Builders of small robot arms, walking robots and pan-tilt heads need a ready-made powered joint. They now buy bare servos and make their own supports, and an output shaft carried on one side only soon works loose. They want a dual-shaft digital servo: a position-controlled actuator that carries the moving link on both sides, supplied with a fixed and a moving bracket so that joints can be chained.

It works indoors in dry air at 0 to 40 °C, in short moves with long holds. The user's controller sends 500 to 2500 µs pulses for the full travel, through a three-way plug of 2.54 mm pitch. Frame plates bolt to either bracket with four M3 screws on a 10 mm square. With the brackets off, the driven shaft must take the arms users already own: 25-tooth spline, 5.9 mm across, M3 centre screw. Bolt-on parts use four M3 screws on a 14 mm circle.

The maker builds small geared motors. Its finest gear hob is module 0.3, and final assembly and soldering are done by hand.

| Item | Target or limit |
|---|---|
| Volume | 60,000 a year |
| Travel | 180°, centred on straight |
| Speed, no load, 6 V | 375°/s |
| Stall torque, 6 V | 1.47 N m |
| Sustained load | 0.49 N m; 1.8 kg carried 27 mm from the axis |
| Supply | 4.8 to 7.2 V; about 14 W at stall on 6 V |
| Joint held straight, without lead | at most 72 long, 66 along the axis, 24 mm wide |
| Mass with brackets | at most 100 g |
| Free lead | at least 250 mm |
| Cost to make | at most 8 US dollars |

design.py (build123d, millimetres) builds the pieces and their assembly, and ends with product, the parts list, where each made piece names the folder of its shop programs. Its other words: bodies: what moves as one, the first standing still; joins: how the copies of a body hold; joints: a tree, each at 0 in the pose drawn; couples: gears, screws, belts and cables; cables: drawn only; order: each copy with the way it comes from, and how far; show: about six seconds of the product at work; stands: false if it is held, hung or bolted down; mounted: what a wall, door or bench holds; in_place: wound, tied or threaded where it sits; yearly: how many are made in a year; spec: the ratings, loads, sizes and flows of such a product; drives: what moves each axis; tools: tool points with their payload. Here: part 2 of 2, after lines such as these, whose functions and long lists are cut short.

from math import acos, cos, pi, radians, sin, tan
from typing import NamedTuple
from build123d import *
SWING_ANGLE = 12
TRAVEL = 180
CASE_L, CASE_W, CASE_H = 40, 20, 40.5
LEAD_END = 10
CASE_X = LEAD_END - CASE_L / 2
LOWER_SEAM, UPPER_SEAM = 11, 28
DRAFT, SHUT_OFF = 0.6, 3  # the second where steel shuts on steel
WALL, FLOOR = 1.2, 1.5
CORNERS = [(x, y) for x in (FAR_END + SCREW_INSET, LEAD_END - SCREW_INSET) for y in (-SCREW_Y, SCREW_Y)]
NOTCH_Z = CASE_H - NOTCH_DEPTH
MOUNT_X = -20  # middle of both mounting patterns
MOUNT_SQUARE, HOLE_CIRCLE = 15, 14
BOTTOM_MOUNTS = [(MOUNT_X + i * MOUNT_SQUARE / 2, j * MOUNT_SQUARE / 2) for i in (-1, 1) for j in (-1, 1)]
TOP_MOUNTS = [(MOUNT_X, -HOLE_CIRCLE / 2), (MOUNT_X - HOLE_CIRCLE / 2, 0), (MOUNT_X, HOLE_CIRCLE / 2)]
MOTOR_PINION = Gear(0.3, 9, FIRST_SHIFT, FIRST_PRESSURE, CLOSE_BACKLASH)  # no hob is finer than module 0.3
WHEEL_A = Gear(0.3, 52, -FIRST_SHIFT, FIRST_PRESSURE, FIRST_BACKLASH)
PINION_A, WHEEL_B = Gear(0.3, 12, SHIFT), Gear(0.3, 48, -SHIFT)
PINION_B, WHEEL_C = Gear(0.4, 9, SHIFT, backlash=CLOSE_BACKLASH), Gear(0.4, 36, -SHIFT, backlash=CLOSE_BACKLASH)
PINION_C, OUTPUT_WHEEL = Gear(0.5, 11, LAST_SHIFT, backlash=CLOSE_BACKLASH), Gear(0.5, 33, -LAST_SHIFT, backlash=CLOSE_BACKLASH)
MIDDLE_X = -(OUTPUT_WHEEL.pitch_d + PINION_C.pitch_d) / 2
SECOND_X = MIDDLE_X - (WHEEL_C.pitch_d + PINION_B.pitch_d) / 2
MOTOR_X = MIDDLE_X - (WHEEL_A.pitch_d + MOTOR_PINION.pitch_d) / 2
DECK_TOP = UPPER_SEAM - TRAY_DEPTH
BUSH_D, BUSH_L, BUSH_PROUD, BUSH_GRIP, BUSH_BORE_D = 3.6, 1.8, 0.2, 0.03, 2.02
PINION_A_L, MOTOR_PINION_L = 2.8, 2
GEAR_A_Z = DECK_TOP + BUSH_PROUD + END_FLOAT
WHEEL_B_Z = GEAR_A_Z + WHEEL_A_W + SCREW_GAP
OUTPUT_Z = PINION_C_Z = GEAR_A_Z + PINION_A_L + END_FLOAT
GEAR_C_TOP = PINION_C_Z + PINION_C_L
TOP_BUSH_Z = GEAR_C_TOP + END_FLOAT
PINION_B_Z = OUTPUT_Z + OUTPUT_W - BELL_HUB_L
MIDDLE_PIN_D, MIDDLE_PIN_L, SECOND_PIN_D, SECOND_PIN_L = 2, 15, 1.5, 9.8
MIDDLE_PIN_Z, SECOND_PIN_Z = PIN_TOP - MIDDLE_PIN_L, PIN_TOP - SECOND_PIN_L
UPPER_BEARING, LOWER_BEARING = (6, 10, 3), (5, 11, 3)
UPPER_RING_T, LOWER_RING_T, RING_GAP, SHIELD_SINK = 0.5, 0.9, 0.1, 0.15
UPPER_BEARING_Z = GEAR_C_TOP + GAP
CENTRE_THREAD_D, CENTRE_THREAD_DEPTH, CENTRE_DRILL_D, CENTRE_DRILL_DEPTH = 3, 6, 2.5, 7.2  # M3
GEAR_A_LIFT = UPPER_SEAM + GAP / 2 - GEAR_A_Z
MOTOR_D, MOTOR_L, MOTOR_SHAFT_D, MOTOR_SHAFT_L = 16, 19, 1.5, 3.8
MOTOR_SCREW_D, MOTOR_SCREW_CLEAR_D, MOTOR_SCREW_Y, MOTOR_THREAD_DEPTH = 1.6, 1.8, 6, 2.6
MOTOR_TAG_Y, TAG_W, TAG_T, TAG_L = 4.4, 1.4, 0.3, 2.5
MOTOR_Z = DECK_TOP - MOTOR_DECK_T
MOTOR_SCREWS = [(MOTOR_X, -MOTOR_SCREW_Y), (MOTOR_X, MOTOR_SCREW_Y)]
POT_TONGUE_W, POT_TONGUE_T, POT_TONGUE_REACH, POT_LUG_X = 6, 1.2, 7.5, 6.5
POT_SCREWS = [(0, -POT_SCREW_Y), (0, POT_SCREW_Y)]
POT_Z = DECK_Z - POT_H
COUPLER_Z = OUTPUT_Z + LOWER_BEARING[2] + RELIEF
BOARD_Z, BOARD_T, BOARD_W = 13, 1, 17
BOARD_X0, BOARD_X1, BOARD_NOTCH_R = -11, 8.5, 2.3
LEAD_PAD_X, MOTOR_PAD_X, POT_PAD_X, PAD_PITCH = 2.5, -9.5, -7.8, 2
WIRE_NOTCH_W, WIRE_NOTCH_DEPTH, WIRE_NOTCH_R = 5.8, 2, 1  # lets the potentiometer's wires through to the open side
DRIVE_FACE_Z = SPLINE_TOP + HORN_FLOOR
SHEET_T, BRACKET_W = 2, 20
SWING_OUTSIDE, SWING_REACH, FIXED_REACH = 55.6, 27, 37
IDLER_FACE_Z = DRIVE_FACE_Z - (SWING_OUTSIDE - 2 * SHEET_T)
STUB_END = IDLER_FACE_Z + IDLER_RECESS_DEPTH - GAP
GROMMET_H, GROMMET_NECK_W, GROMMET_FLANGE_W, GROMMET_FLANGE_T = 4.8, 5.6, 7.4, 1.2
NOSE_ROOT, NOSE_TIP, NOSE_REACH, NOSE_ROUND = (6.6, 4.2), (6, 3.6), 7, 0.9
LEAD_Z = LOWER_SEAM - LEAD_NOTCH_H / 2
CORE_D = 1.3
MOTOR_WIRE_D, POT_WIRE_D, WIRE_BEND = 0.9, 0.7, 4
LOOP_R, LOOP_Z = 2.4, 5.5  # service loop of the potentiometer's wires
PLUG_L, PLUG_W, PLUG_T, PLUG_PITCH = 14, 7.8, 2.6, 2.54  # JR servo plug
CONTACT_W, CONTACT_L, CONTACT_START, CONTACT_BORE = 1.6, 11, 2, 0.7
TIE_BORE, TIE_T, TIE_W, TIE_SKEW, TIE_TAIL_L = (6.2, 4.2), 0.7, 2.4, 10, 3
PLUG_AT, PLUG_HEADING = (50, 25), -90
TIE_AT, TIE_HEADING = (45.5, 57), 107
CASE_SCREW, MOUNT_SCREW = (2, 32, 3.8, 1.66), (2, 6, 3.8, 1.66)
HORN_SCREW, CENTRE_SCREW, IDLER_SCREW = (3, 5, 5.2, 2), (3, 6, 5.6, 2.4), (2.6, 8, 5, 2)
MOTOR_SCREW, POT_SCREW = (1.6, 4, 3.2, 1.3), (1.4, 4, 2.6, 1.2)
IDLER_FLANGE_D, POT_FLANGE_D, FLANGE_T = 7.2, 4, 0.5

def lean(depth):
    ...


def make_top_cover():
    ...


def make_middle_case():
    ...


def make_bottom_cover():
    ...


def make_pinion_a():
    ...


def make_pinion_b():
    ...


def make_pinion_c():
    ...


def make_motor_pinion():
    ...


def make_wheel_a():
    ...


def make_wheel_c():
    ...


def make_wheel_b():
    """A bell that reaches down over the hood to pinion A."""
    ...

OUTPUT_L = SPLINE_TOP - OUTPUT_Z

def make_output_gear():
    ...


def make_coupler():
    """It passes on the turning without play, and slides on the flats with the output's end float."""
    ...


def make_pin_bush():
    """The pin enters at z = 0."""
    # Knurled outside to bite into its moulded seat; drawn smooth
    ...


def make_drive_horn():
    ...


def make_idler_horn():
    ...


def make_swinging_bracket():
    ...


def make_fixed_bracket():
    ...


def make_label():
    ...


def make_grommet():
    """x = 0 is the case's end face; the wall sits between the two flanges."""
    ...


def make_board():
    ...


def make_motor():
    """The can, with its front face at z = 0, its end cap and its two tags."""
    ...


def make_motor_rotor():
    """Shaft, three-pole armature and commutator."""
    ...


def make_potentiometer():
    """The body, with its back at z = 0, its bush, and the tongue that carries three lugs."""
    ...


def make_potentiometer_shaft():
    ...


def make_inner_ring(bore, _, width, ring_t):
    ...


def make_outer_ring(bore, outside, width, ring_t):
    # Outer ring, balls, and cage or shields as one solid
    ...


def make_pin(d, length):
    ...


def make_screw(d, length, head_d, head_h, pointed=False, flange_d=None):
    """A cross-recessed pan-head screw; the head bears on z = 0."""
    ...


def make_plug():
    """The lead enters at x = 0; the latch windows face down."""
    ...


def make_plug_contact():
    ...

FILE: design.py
def make_twist_tie():
    """Two turns round the hank, which runs along X, and the twisted ends."""
    wide, high = TIE_BORE
    with BuildPart() as part:
        for x, skew in ((-TIE_W / 2, -TIE_SKEW), (0.3 * TIE_W, TIE_SKEW)):
            with BuildSketch(Plane.YZ.rotated((0, 0, skew)).offset(x - TIE_W / 2)):
                RectangleRounded(wide + 2 * TIE_T, high + 2 * TIE_T, 2 * TIE_T)
                RectangleRounded(wide, high, TIE_T, mode=Mode.SUBTRACT)
            extrude(amount=TIE_W)
        with BuildSketch(Plane.YZ):
            with Locations((wide / 2 + TIE_T, 0)):
                Circle(TIE_T)
        extrude(amount=TIE_TAIL_L, dir=(1, 0.3, 0))
    return part.part


SERVO = Location((0, 0, CASE_W / 2), (-90, 0, 0))


def at(x, y, z, turn=0.0, flip=False):
    return SERVO * Pos(x, y, z) * Rot(0, 0, turn) * Rot(180 if flip else 0, 0, 0)


def world(x, y, z):
    return list((SERVO * Pos(x, y, z)).position)


def meshing(turn, gear, other, toward):
    """The angle at which the other gear, which lies toward 0 or 180 degrees, meshes with this one."""
    return (toward + 180 + 180 / other.teeth - (turn - toward) * gear.teeth / other.teeth) % (360 / other.teeth)


TURN_OUT = -SWING_ANGLE
TURN_C = meshing(TURN_OUT, OUTPUT_WHEEL, PINION_C, 180)
TURN_B = meshing(TURN_C, WHEEL_C, PINION_B, 180)
TURN_A = meshing(TURN_B, WHEEL_B, PINION_A, 0)
TURN_MOTOR = meshing(TURN_A, WHEEL_A, MOTOR_PINION, 180)
HORN_HOLES = [(HOLE_CIRCLE / 2 * cos(radians(TURN_OUT + a)), HOLE_CIRCLE / 2 * sin(radians(TURN_OUT + a))) for a in range(0, 360, 90)]
LABEL_Z = (LOWER_SEAM + UPPER_SEAM) / 2
LABEL_PLACE = at(CASE_X, lean(LABEL_Z - LOWER_SEAM) - CASE_W / 2, LABEL_Z) * Rot(90 - DRAFT, 0, 0)
PLUG_PLACE = Location((*PLUG_AT, PLUG_T / 2), (0, 0, PLUG_HEADING))
HANK_Z = TIE_BORE[1] / 2 + TIE_T
TIE_PLACE = Location((*TIE_AT, HANK_Z), (0, 0, TIE_HEADING))


def in_hank(along, left, turn, z=HANK_Z):
    """A station of the lead, measured from the tie."""
    return (*tuple((TIE_PLACE * Pos(along, left, 0)).position)[:2], z, TIE_HEADING + turn, 0, 90, CORE_D)


# The 320 mm lead, by stations: x, y, z, heading, climb, roll (90 is on edge), pitch of the cores
LYING_Z = 1.5 * CORE_D + 0.1
LEAD_WAY = [
    (LEAD_PAD_X, BOARD_Z, CASE_W / 2, -90, 0, 90, PAD_PITCH),
    (LEAD_END - WALL - GROMMET_FLANGE_T - 0.4, LEAD_Z, CASE_W / 2, 0, 0, 90, CORE_D),
    (LEAD_END + NOSE_REACH, LEAD_Z, CASE_W / 2, 0, 0, 90, CORE_D),
    (23, 10.5, 8, 38, -30, 150, CORE_D),
    (29, 16.5, 3.2, 50, -20, 160, CORE_D),
    (39.5, 31, LYING_Z, 60, 0, 145, CORE_D),
    (44, 44, LYING_Z, 85, 0, 135, CORE_D),
    in_hank(0, 2.1, 0),
    in_hank(21, 5.8, 0, LYING_Z),
    in_hank(27, 0, -90, LYING_Z),
    in_hank(21, -5.8, 180, LYING_Z),
    in_hank(0, -2.1, 180),
    (57, 39, LYING_Z, -56, 0, 115, CORE_D),
    (69, 20, LYING_Z, -65, 0, 100, CORE_D),
    (66.5, 13.5, LYING_Z, -155, 0, 90, CORE_D),
    (60.5, 16.5, LYING_Z, 110, 0, 80, CORE_D),
    (55.5, 31, LYING_Z, 110, 0, 75, CORE_D),
    in_hank(0, -0.7, 0),
    in_hank(21, -4.3, 0, LYING_Z),
    in_hank(25.5, 0, 90, LYING_Z),
    in_hank(21, 4.3, 180, LYING_Z),
    in_hank(0, 0.7, 180),
    (49.5, 37, LYING_Z, -82, 0, 150, CORE_D + 0.1),
    (*PLUG_AT, PLUG_T / 2, PLUG_HEADING, 0, 180, PLUG_PITCH),
    (PLUG_AT[0], PLUG_AT[1] - CONTACT_START, PLUG_T / 2, PLUG_HEADING, 0, 180, PLUG_PITCH),
]


def lead_core(k, finish):
    """One of the lead's three cores; k counts from the middle one."""
    through = []
    for x, y, z, heading, climb, roll, pitch in LEAD_WAY:
        frame = Plane(Pos(x, y, z) * Rot(0, 0, heading) * Rot(0, -climb, 0) * Rot(-roll, 0, 0))
        through.append(["case", list(frame.origin - frame.y_dir * k * pitch), list(frame.x_dir)])
    return {"d": CORE_D, "finish": finish, "through": through}


def inner_wire(d, finish, *stations):
    """A wire in the case, by points and directions in the servo's frame."""
    return {"d": d, "finish": finish, "through": [["case", world(*point), [way[0], way[2], -way[1]]] for point, way in stations]}


def motor_wire(side, finish):
    y, z = side * MOTOR_TAG_Y, MOTOR_Z - MOTOR_L - TAG_L + MOTOR_WIRE_D / 2
    return inner_wire(MOTOR_WIRE_D, finish, ((MOTOR_PAD_X, y, BOARD_Z), (0, 0, -1)), ((MOTOR_PAD_X, y, z + WIRE_BEND), (0, 0, -1)),
                      ((MOTOR_PAD_X - WIRE_BEND, y, z), (-1, 0, 0)), ((MOTOR_X + TAG_W / 2, y, z), (-1, 0, 0)))


def pot_wire(k, finish):
    """From its lug, down through the board's notch, round a service loop in the bottom cover, and up into its hole."""
    y, z = k * PAD_PITCH, POT_Z - TAG_L + POT_WIRE_D / 2
    notch_x = BOARD_X0 + WIRE_NOTCH_DEPTH / 2
    loop_x = (notch_x + POT_PAD_X) / 2
    return inner_wire(POT_WIRE_D, finish, ((POT_LUG_X - TAG_T / 2, y, z), (-1, 0, 0)), ((notch_x + WIRE_BEND, y, z), (-1, 0, 0)), ((notch_x, y, z - WIRE_BEND), (0, 0, -1)),
                      ((loop_x - LOOP_R, y, LOOP_Z), (0, 0, -1)), ((loop_x, y, LOOP_Z - LOOP_R), (1, 0, 0)), ((loop_x + LOOP_R, y, LOOP_Z), (0, 0, 1)), ((POT_PAD_X, y, BOARD_Z), (0, 0, 1)))


def copies(name, first, last):
    return [f"{name}-{k}" for k in range(first, last + 1)]


def put(names, way, travel=45):
    return {"put": [names] if isinstance(names, str) else names, "from": way, "travel": travel}


def group(name, first, second, way):
    return {"group": name, "steps": [{"put": first}, put(second, way, 15)]}


def spindle(name, x):
    return {"name": name, "type": "hinge", "on": "case", "moves": name, "at": world(x, 0, UPPER_SEAM), "axis": FROM_IDLER}


def stage(follows, drive, small, large, between):
    return {"follows": follows, "drive": drive, "ratio": -large.teeth / small.teeth, "between": between}


def male_thread(screw, pitch):
    return [{"male": True, "d": screw[0], "pitch": pitch, "from": [0, 0, 0], "to": [0, 0, -screw[1]]}]


FROM_SPLINE, FROM_IDLER, FROM_LABEL = [0, 1, 0], [0, -1, 0], [0, 0, 1]
MOTOR = "brushed DC motor 16 x 19, 6 V, 18300 rpm, 2.17 ohms, 7.9 mN m and 2.8 A at stall"
POTENTIOMETER = "servo potentiometer 10 mm, 5k linear, endless rotation, 320 degree track, flatted shaft"
PLUG = "JR servo plug, 3-way female, 2.54 mm pitch, 3 A"
MR106, OPEN_BEARING = "ball bearing MR106ZZ 6 x 10 x 3", "ball bearing 618/5 open 5 x 11 x 3"
CASE_FINISH, ANODISED = "#2f343b plastic", "aluminium"

product = {
    "name": "RDS3115 dual-shaft digital robot servo with U brackets",
    "yearly": 60000,
    "pieces": {
        "Top cover": {"folder": "top_cover", "material": "PA6-GF30", "finish": CASE_FINISH},
        "Middle case": {"folder": "middle_case", "material": "PA6-GF30", "finish": CASE_FINISH},
        "Bottom cover": {"folder": "bottom_cover", "material": "PA6-GF30", "finish": CASE_FINISH},
        "Label": {"folder": "label", "material": "PET", "finish": "#3c414b plastic"},
        "Grommet": {"folder": "grommet", "material": "TPE", "finish": "black rubber"},
        "Output gear": {"folder": "output_gear", "material": "brass C360", "finish": "brass",
                        "threads": [{"male": False, "d": CENTRE_THREAD_D, "pitch": 0.5, "from": [0, 0, OUTPUT_L], "to": [0, 0, OUTPUT_L - CENTRE_THREAD_DEPTH]}]},
        "Wheel A": {"folder": "wheel_a", "material": "aluminium 7075-T6", "finish": "aluminium"},
        "Wheel B": {"folder": "wheel_b", "material": "aluminium 7075-T6", "finish": "aluminium"},
        "Wheel C": {"folder": "wheel_c", "material": "brass C360", "finish": "brass"},
        "Pinion A": {"folder": "pinion_a", "material": "brass C360", "finish": "brass"},
        "Pinion B": {"folder": "pinion_b", "material": "phosphor bronze", "finish": "bronze"},
        "Pinion C": {"folder": "pinion_c", "material": "phosphor bronze", "finish": "bronze"},
        "Motor pinion": {"folder": "motor_pinion", "material": "brass C360", "finish": "brass"},
        "Pin bush": {"folder": "pin_bush", "material": "brass C360", "finish": "brass"},
        "Coupler": {"folder": "coupler", "material": "acetal (POM)", "finish": "white plastic"},
        "Drive horn": {"folder": "drive_horn", "material": "aluminium 6061-T6", "finish": ANODISED},
        "Idler horn": {"folder": "idler_horn", "material": "aluminium 6061-T6", "finish": ANODISED},
        "Swinging bracket": {"folder": "swinging_bracket", "material": "aluminium 5052-H32", "finish": ANODISED},
        "Fixed bracket": {"folder": "fixed_bracket", "material": "aluminium 5052-H32", "finish": ANODISED},
        "Control board": {"folder": "control_board", "material": "FR4", "finish": "green"},
        "Motor": {"bought": MOTOR, "material": "steel", "finish": "zinc steel", "grams": 13,
                  "threads": [{"male": False, "d": MOTOR_SCREW_D, "pitch": 0.35, "from": [0, y, 0], "to": [0, y, -MOTOR_THREAD_DEPTH]} for _, y in MOTOR_SCREWS]},
        "Motor rotor": {"bought": MOTOR, "material": "steel", "finish": "copper", "grams": 6},
        "Potentiometer": {"bought": POTENTIOMETER, "material": "PBT-GF30", "finish": "#2a6a4a plastic", "grams": 0.9},
        "Potentiometer shaft": {"bought": POTENTIOMETER, "material": "brass", "finish": "brass", "grams": 0.7},
        "Upper bearing outer ring": {"bought": MR106, "material": "steel", "finish": "steel", "grams": 0.5},
        "Upper bearing inner ring": {"bought": MR106, "material": "steel", "finish": "steel", "grams": 0.2},
        "Lower bearing outer ring": {"bought": OPEN_BEARING, "material": "steel", "finish": "steel", "grams": 0.8},
        "Lower bearing inner ring": {"bought": OPEN_BEARING, "material": "steel", "finish": "steel", "grams": 0.35},
        "Middle pin": {"bought": "needle roller 2 x 15, hardened and ground steel 100Cr6", "material": "steel", "finish": "steel", "grams": 0.37},
        "Second pin": {"bought": "needle roller 1.5 x 9.8, hardened and ground steel 100Cr6, DIN 5402-3", "material": "steel", "finish": "steel", "grams": 0.14},
        "Case screw": {"bought": "TAPPING 2x32", "finish": "blackened steel"},
        "Bracket screw": {"bought": "TAPPING 2x6", "finish": "nickel"},
        # The motor, centre and horn screws go in with thread locker
        "Motor screw": {"bought": "ISO7045 M1.6x4", "finish": "zinc steel"},
        "Centre screw": {"bought": "ISO7045 M3x6", "finish": "blackened steel"},
        "Horn screw": {"bought": "small pan-head screw M3 x 5, cross recess", "material": "steel", "finish": "blackened steel", "grams": 0.5, "threads": male_thread(HORN_SCREW, 0.5)},
        "Idler screw": {"bought": "washer-head tapping screw 2.6 x 8, cross recess", "material": "steel", "finish": "blackened steel", "grams": 0.6, "threads": male_thread(IDLER_SCREW, -0.9)},
        "Potentiometer screw": {"bought": "washer-head tapping screw 1.4 x 4, cross recess", "material": "steel", "finish": "zinc steel", "grams": 0.12, "threads": male_thread(POT_SCREW, -0.45)},
        "Plug": {"bought": PLUG, "material": "PA6", "finish": "black plastic", "grams": 0.3},
        "Plug contact": {"bought": PLUG, "material": "brass", "finish": "gold", "grams": 0.1},
        "Twist tie": {"bought": "plastic-covered twist tie 60 mm", "material": "PVC", "finish": "black plastic", "grams": 0.2},
    },
    "bodies": {
        "case": ["Middle case-1"],
        "output": ["Output gear-1", "Upper bearing inner ring-1", "Lower bearing outer ring-1", "Coupler-1", "Potentiometer shaft-1", "Drive horn-1", "Idler horn-1",
                   "Centre screw-1", "Swinging bracket-1", *copies("Horn screw", 1, 8)],
        "gear C": ["Wheel C-1", "Pinion C-1"],
        "gear B": ["Wheel B-1", "Pinion B-1"],
        "gear A": ["Wheel A-1", "Pinion A-1"],
        "rotor": ["Motor rotor-1", "Motor pinion-1"],
    },
    # The two rings that turn are push fits; the middle pin and the board are shut in by the case
    "joins": [
        *[[f"Pinion {k}-1", f"Wheel {k}-1", "press"] for k in "ABC"],
        ["Motor pinion-1", "Motor rotor-1", "press"],
        ["Pin bush-1", "Middle case-1", "press"],
        ["Pin bush-2", "Top cover-1", "press"],
        ["Second pin-1", "Middle case-1", "press"],
        ["Coupler-1", "Output gear-1", "press"],
        ["Potentiometer shaft-1", "Coupler-1", "press"],
        ["Upper bearing outer ring-1", "Top cover-1", "press"],
        ["Lower bearing inner ring-1", "Middle case-1", "press"],
        ["Label-1", "Middle case-1", "glue"],
    ],
    "joints": [
        {**spindle("output", 0), "range": [-TRAVEL / 2 - SWING_ANGLE, TRAVEL / 2 - SWING_ANGLE]},
        spindle("gear C", MIDDLE_X),
        spindle("gear B", SECOND_X),
        spindle("gear A", MIDDLE_X),
        spindle("rotor", MOTOR_X),
    ],
    "couples": [
        stage("gear C", "output", PINION_C, OUTPUT_WHEEL, ["Pinion C-1", "Output gear-1"]),
        stage("gear B", "gear C", PINION_B, WHEEL_C, ["Pinion B-1", "Wheel C-1"]),
        stage("gear A", "gear B", PINION_A, WHEEL_B, ["Pinion A-1", "Wheel B-1"]),
        stage("rotor", "gear A", MOTOR_PINION, WHEEL_A, ["Motor pinion-1", "Wheel A-1"]),
    ],
    # At 6 V on the plug: peak is stall, rated a third of it, and the speed is without load
    "drives": [{"joint": "output", "by": ["Motor-1", "Motor rotor-1"], "rated": 0.49, "peak": 1.47, "speed": 375, "brake": False}],
    "tools": [{"on": "Swinging bracket-1", "at": world(SWING_REACH * cos(radians(TURN_OUT)), SWING_REACH * sin(radians(TURN_OUT)), CASE_H / 2), "payload_kg": 1.8}],
    # Rails: V+ 4.8 to 7.2 V, 2.3 A at stall on 6 V, from the robot's supply by the plug and the lead's red and brown cores to J1;
    #        3.3 V, 10 mA, from the regulator U2, for the controller U1 and the potentiometer.
    # Motor: interlocked MOSFET bridge Q1 to Q4 (5 A; it drives, brakes or coasts), by J2 and the two 0.9 mm wires.
    #        U1 chops at 2.4 A on the shunt R6, which holds stall to 1.53 N m up to 7.2 V, and cuts back to the rated 0.8 A after two seconds' worth of stall heat.
    #        Resistors turn the upper pair off and the lower pair on, which shorts the motor, whenever U1 is in reset or without supply.
    #        The lower gates are fed from a capacitor behind a diode, and U1 lets them down through two small transistors, Q5 and Q6.
    #        A watchdog with its own clock resets U1 if the firmware hangs.
    # Potentiometer: 3.3 V, wiper and ground by J3 and the three 0.7 mm wires, to U1's converter.
    # Command: 500 to 2500 us pulses by the orange core and J1 to U1. There is no holding brake, fan or stop button: a stop cuts V+ outside.
    "cables": [
        lead_core(1, "#5a2a24 plastic"), lead_core(0, "#d42a22 plastic"), lead_core(-1, "#f08a1e plastic"),
        motor_wire(-1, "red plastic"), motor_wire(1, "black plastic"),
        pot_wire(-1, "black plastic"), pot_wire(0, "white plastic"), pot_wire(1, "red plastic"),
    ],
    "order": [
        *[group(f"gear {k}", [f"Wheel {k}-1"], f"Pinion {k}-1", way) for k, way in zip("ABC", (FROM_SPLINE, FROM_SPLINE, FROM_IDLER))],
        group("output gear", ["Output gear-1"], "Coupler-1", FROM_IDLER),
        group("motor", ["Motor-1", "Motor rotor-1"], "Motor pinion-1", FROM_SPLINE),
        group("top cover", ["Top cover-1"], ["Pin bush-2", "Upper bearing outer ring-1", "Upper bearing inner ring-1"], FROM_IDLER),
        {"put": ["Middle case-1"]},
        put("Pin bush-1", FROM_SPLINE),
        put("Second pin-1", FROM_SPLINE),
        # Gear A comes in over the rim and drops into the tray
        {"put": ["@gear A"], "path": [[0, GEAR_A_LIFT, 0], [0, 0, CASE_W]]},
        put("Middle pin-1", FROM_SPLINE),
        # The bearing is pressed on by its inner ring
        put(["Lower bearing inner ring-1", "Lower bearing outer ring-1"], FROM_SPLINE),
        # The potentiometer goes in with its three wires on its lugs
        put(["Potentiometer-1", "Potentiometer shaft-1"], FROM_IDLER),
        put(copies("Potentiometer screw", 1, 2), FROM_IDLER),
        put("@motor", FROM_IDLER),
        put(copies("Motor screw", 1, 2), FROM_SPLINE),
        put("@gear B", FROM_SPLINE),
        put("@output gear", FROM_SPLINE),
        put("@gear C", FROM_SPLINE),
        put("@top cover", FROM_SPLINE),
        # Board, motor wires, lead, grommet and plug come soldered up as one harness; they are listed one by one
        put("Control board-1", FROM_IDLER),
        put("Grommet-1", FROM_IDLER),
        # From the open side: the potentiometer's wires are soldered into J3 and the motor's to its tags, and U1 is programmed and centred through TP1
        put("Bottom cover-1", FROM_IDLER),
        put(copies("Case screw", 1, 4), FROM_SPLINE),
        put("Label-1", FROM_LABEL),
        put("Fixed bracket-1", [-1, 0, 0]),
        put(copies("Bracket screw", 1, 4), FROM_IDLER),
        put(copies("Bracket screw", 5, 7), FROM_SPLINE),
        put("Drive horn-1", FROM_SPLINE),
        put("Idler horn-1", FROM_IDLER),
        put("Swinging bracket-1", [cos(radians(SWING_ANGLE)), 0, sin(radians(SWING_ANGLE))]),
        put("Centre screw-1", FROM_SPLINE),
        put("Idler screw-1", FROM_IDLER),
        put(copies("Horn screw", 1, 4), FROM_IDLER),
        put(copies("Horn screw", 5, 8), FROM_SPLINE),
        put(["Plug-1", *copies("Plug contact", 1, 3)], FROM_LABEL),
        {"put": ["Twist tie-1"], "in_place": "tied"},
    ],
    "show": [
        {"move": {"output": TRAVEL / 2 - SWING_ANGLE}, "seconds": 1.5},
        {"move": {"output": 30}, "seconds": 1},
        {"move": {"output": 60}, "seconds": 0.8},
        {"move": {"output": -SWING_ANGLE}, "seconds": 1.7},
        {"move": {"output": 0}, "seconds": 1},
    ],
    "stands": False,
    "mounted": ["Fixed bracket-1"],
    "spec": {
        "grams": 89,
        "volts": 6,
        "watts": 14,
        "loads": [{"joint": "output", "newton_metres": 1.47}],
    },
}

if __name__ == "__main__":
    bush, case_screw, bracket_screw = make_pin_bush(), make_screw(*CASE_SCREW, pointed=True), make_screw(*MOUNT_SCREW, pointed=True)
    horn_screw, motor_screw = make_screw(*HORN_SCREW), make_screw(*MOTOR_SCREW)
    pot_screw, contact = make_screw(*POT_SCREW, pointed=True, flange_d=POT_FLANGE_D), make_plug_contact()
    assembly = Compound(children=[
        at(0, 0, 0) * make_middle_case(),  # Middle case-1
        at(0, 0, 0) * make_top_cover(),  # Top cover-1
        at(0, 0, 0) * make_bottom_cover(),  # Bottom cover-1
        *[at(x, y, NOTCH_Z) * case_screw for x, y in CORNERS],  # Case screw
        LABEL_PLACE * make_label(),  # Label-1
        at(LEAD_END, 0, LEAD_Z) * make_grommet(),  # Grommet-1
        at(MOTOR_X, 0, MOTOR_Z) * make_motor(),  # Motor-1
        at(MOTOR_X, 0, MOTOR_Z) * make_motor_rotor(),  # Motor rotor-1
        *[at(x, y, DECK_TOP) * motor_screw for x, y in MOTOR_SCREWS],  # Motor screw
        at(MOTOR_X, 0, MOTOR_Z + MOTOR_SHAFT_L - MOTOR_PINION_L, TURN_MOTOR) * make_motor_pinion(),  # Motor pinion-1
        at(MIDDLE_X, 0, DECK_TOP + BUSH_PROUD, flip=True) * bush,  # Pin bush-1
        at(MIDDLE_X, 0, TOP_BUSH_Z) * bush,  # Pin bush-2
        at(MIDDLE_X, 0, MIDDLE_PIN_Z) * make_pin(MIDDLE_PIN_D, MIDDLE_PIN_L),  # Middle pin-1
        at(SECOND_X, 0, SECOND_PIN_Z) * make_pin(SECOND_PIN_D, SECOND_PIN_L),  # Second pin-1
        at(MIDDLE_X, 0, GEAR_A_Z, TURN_A) * make_wheel_a(),  # Wheel A-1
        at(MIDDLE_X, 0, GEAR_A_Z, TURN_A) * make_pinion_a(),  # Pinion A-1
        at(SECOND_X, 0, WHEEL_B_Z, TURN_B) * make_wheel_b(),  # Wheel B-1
        at(SECOND_X, 0, PINION_B_Z, TURN_B) * make_pinion_b(),  # Pinion B-1
        at(MIDDLE_X, 0, GEAR_C_TOP, TURN_C, flip=True) * make_wheel_c(),  # Wheel C-1
        at(MIDDLE_X, 0, GEAR_C_TOP, TURN_C, flip=True) * make_pinion_c(),  # Pinion C-1
        at(0, 0, OUTPUT_Z, TURN_OUT) * make_output_gear(),  # Output gear-1
        at(0, 0, COUPLER_Z, TURN_OUT) * make_coupler(),  # Coupler-1
        at(0, 0, OUTPUT_Z) * make_inner_ring(*LOWER_BEARING, LOWER_RING_T),  # Lower bearing inner ring-1
        at(0, 0, OUTPUT_Z) * make_outer_ring(*LOWER_BEARING, LOWER_RING_T),  # Lower bearing outer ring-1
        at(0, 0, UPPER_BEARING_Z) * make_inner_ring(*UPPER_BEARING, UPPER_RING_T),  # Upper bearing inner ring-1
        at(0, 0, UPPER_BEARING_Z) * make_outer_ring(*UPPER_BEARING, UPPER_RING_T),  # Upper bearing outer ring-1
        at(0, 0, POT_Z) * make_potentiometer(),  # Potentiometer-1
        at(0, 0, POT_Z, TURN_OUT) * make_potentiometer_shaft(),  # Potentiometer shaft-1
        *[at(x, y, POT_Z, flip=True) * pot_screw for x, y in POT_SCREWS],  # Potentiometer screw
        at(0, 0, BOARD_Z) * make_board(),  # Control board-1
        at(MOUNT_X, 0, CASE_H / 2, 180) * make_fixed_bracket(),  # Fixed bracket-1
        *[at(x, y, -SHEET_T, flip=True) * bracket_screw for x, y in BOTTOM_MOUNTS],  # Bracket screw
        *[at(x, y, CASE_H + SHEET_T) * bracket_screw for x, y in TOP_MOUNTS],  # Bracket screw
        at(0, 0, DRIVE_FACE_Z, TURN_OUT, flip=True) * make_drive_horn(),  # Drive horn-1
        at(0, 0, DRIVE_FACE_Z) * make_screw(*CENTRE_SCREW),  # Centre screw-1
        at(0, 0, IDLER_FACE_Z, TURN_OUT) * make_idler_horn(),  # Idler horn-1
        at(0, 0, STUB_END, flip=True) * make_screw(*IDLER_SCREW, pointed=True, flange_d=IDLER_FLANGE_D),  # Idler screw-1
        at(0, 0, (DRIVE_FACE_Z + IDLER_FACE_Z) / 2, TURN_OUT) * make_swinging_bracket(),  # Swinging bracket-1
        *[at(x, y, IDLER_FACE_Z - SHEET_T, flip=True) * horn_screw for x, y in HORN_HOLES],  # Horn screw
        *[at(x, y, DRIVE_FACE_Z + SHEET_T) * horn_screw for x, y in HORN_HOLES],  # Horn screw
        PLUG_PLACE * make_plug(),  # Plug-1
        *[PLUG_PLACE * Pos(CONTACT_START, k * PLUG_PITCH, 0) * contact for k in (-1, 0, 1)],  # Plug contact
        TIE_PLACE * make_twist_tie(),  # Twist tie-1
    ])
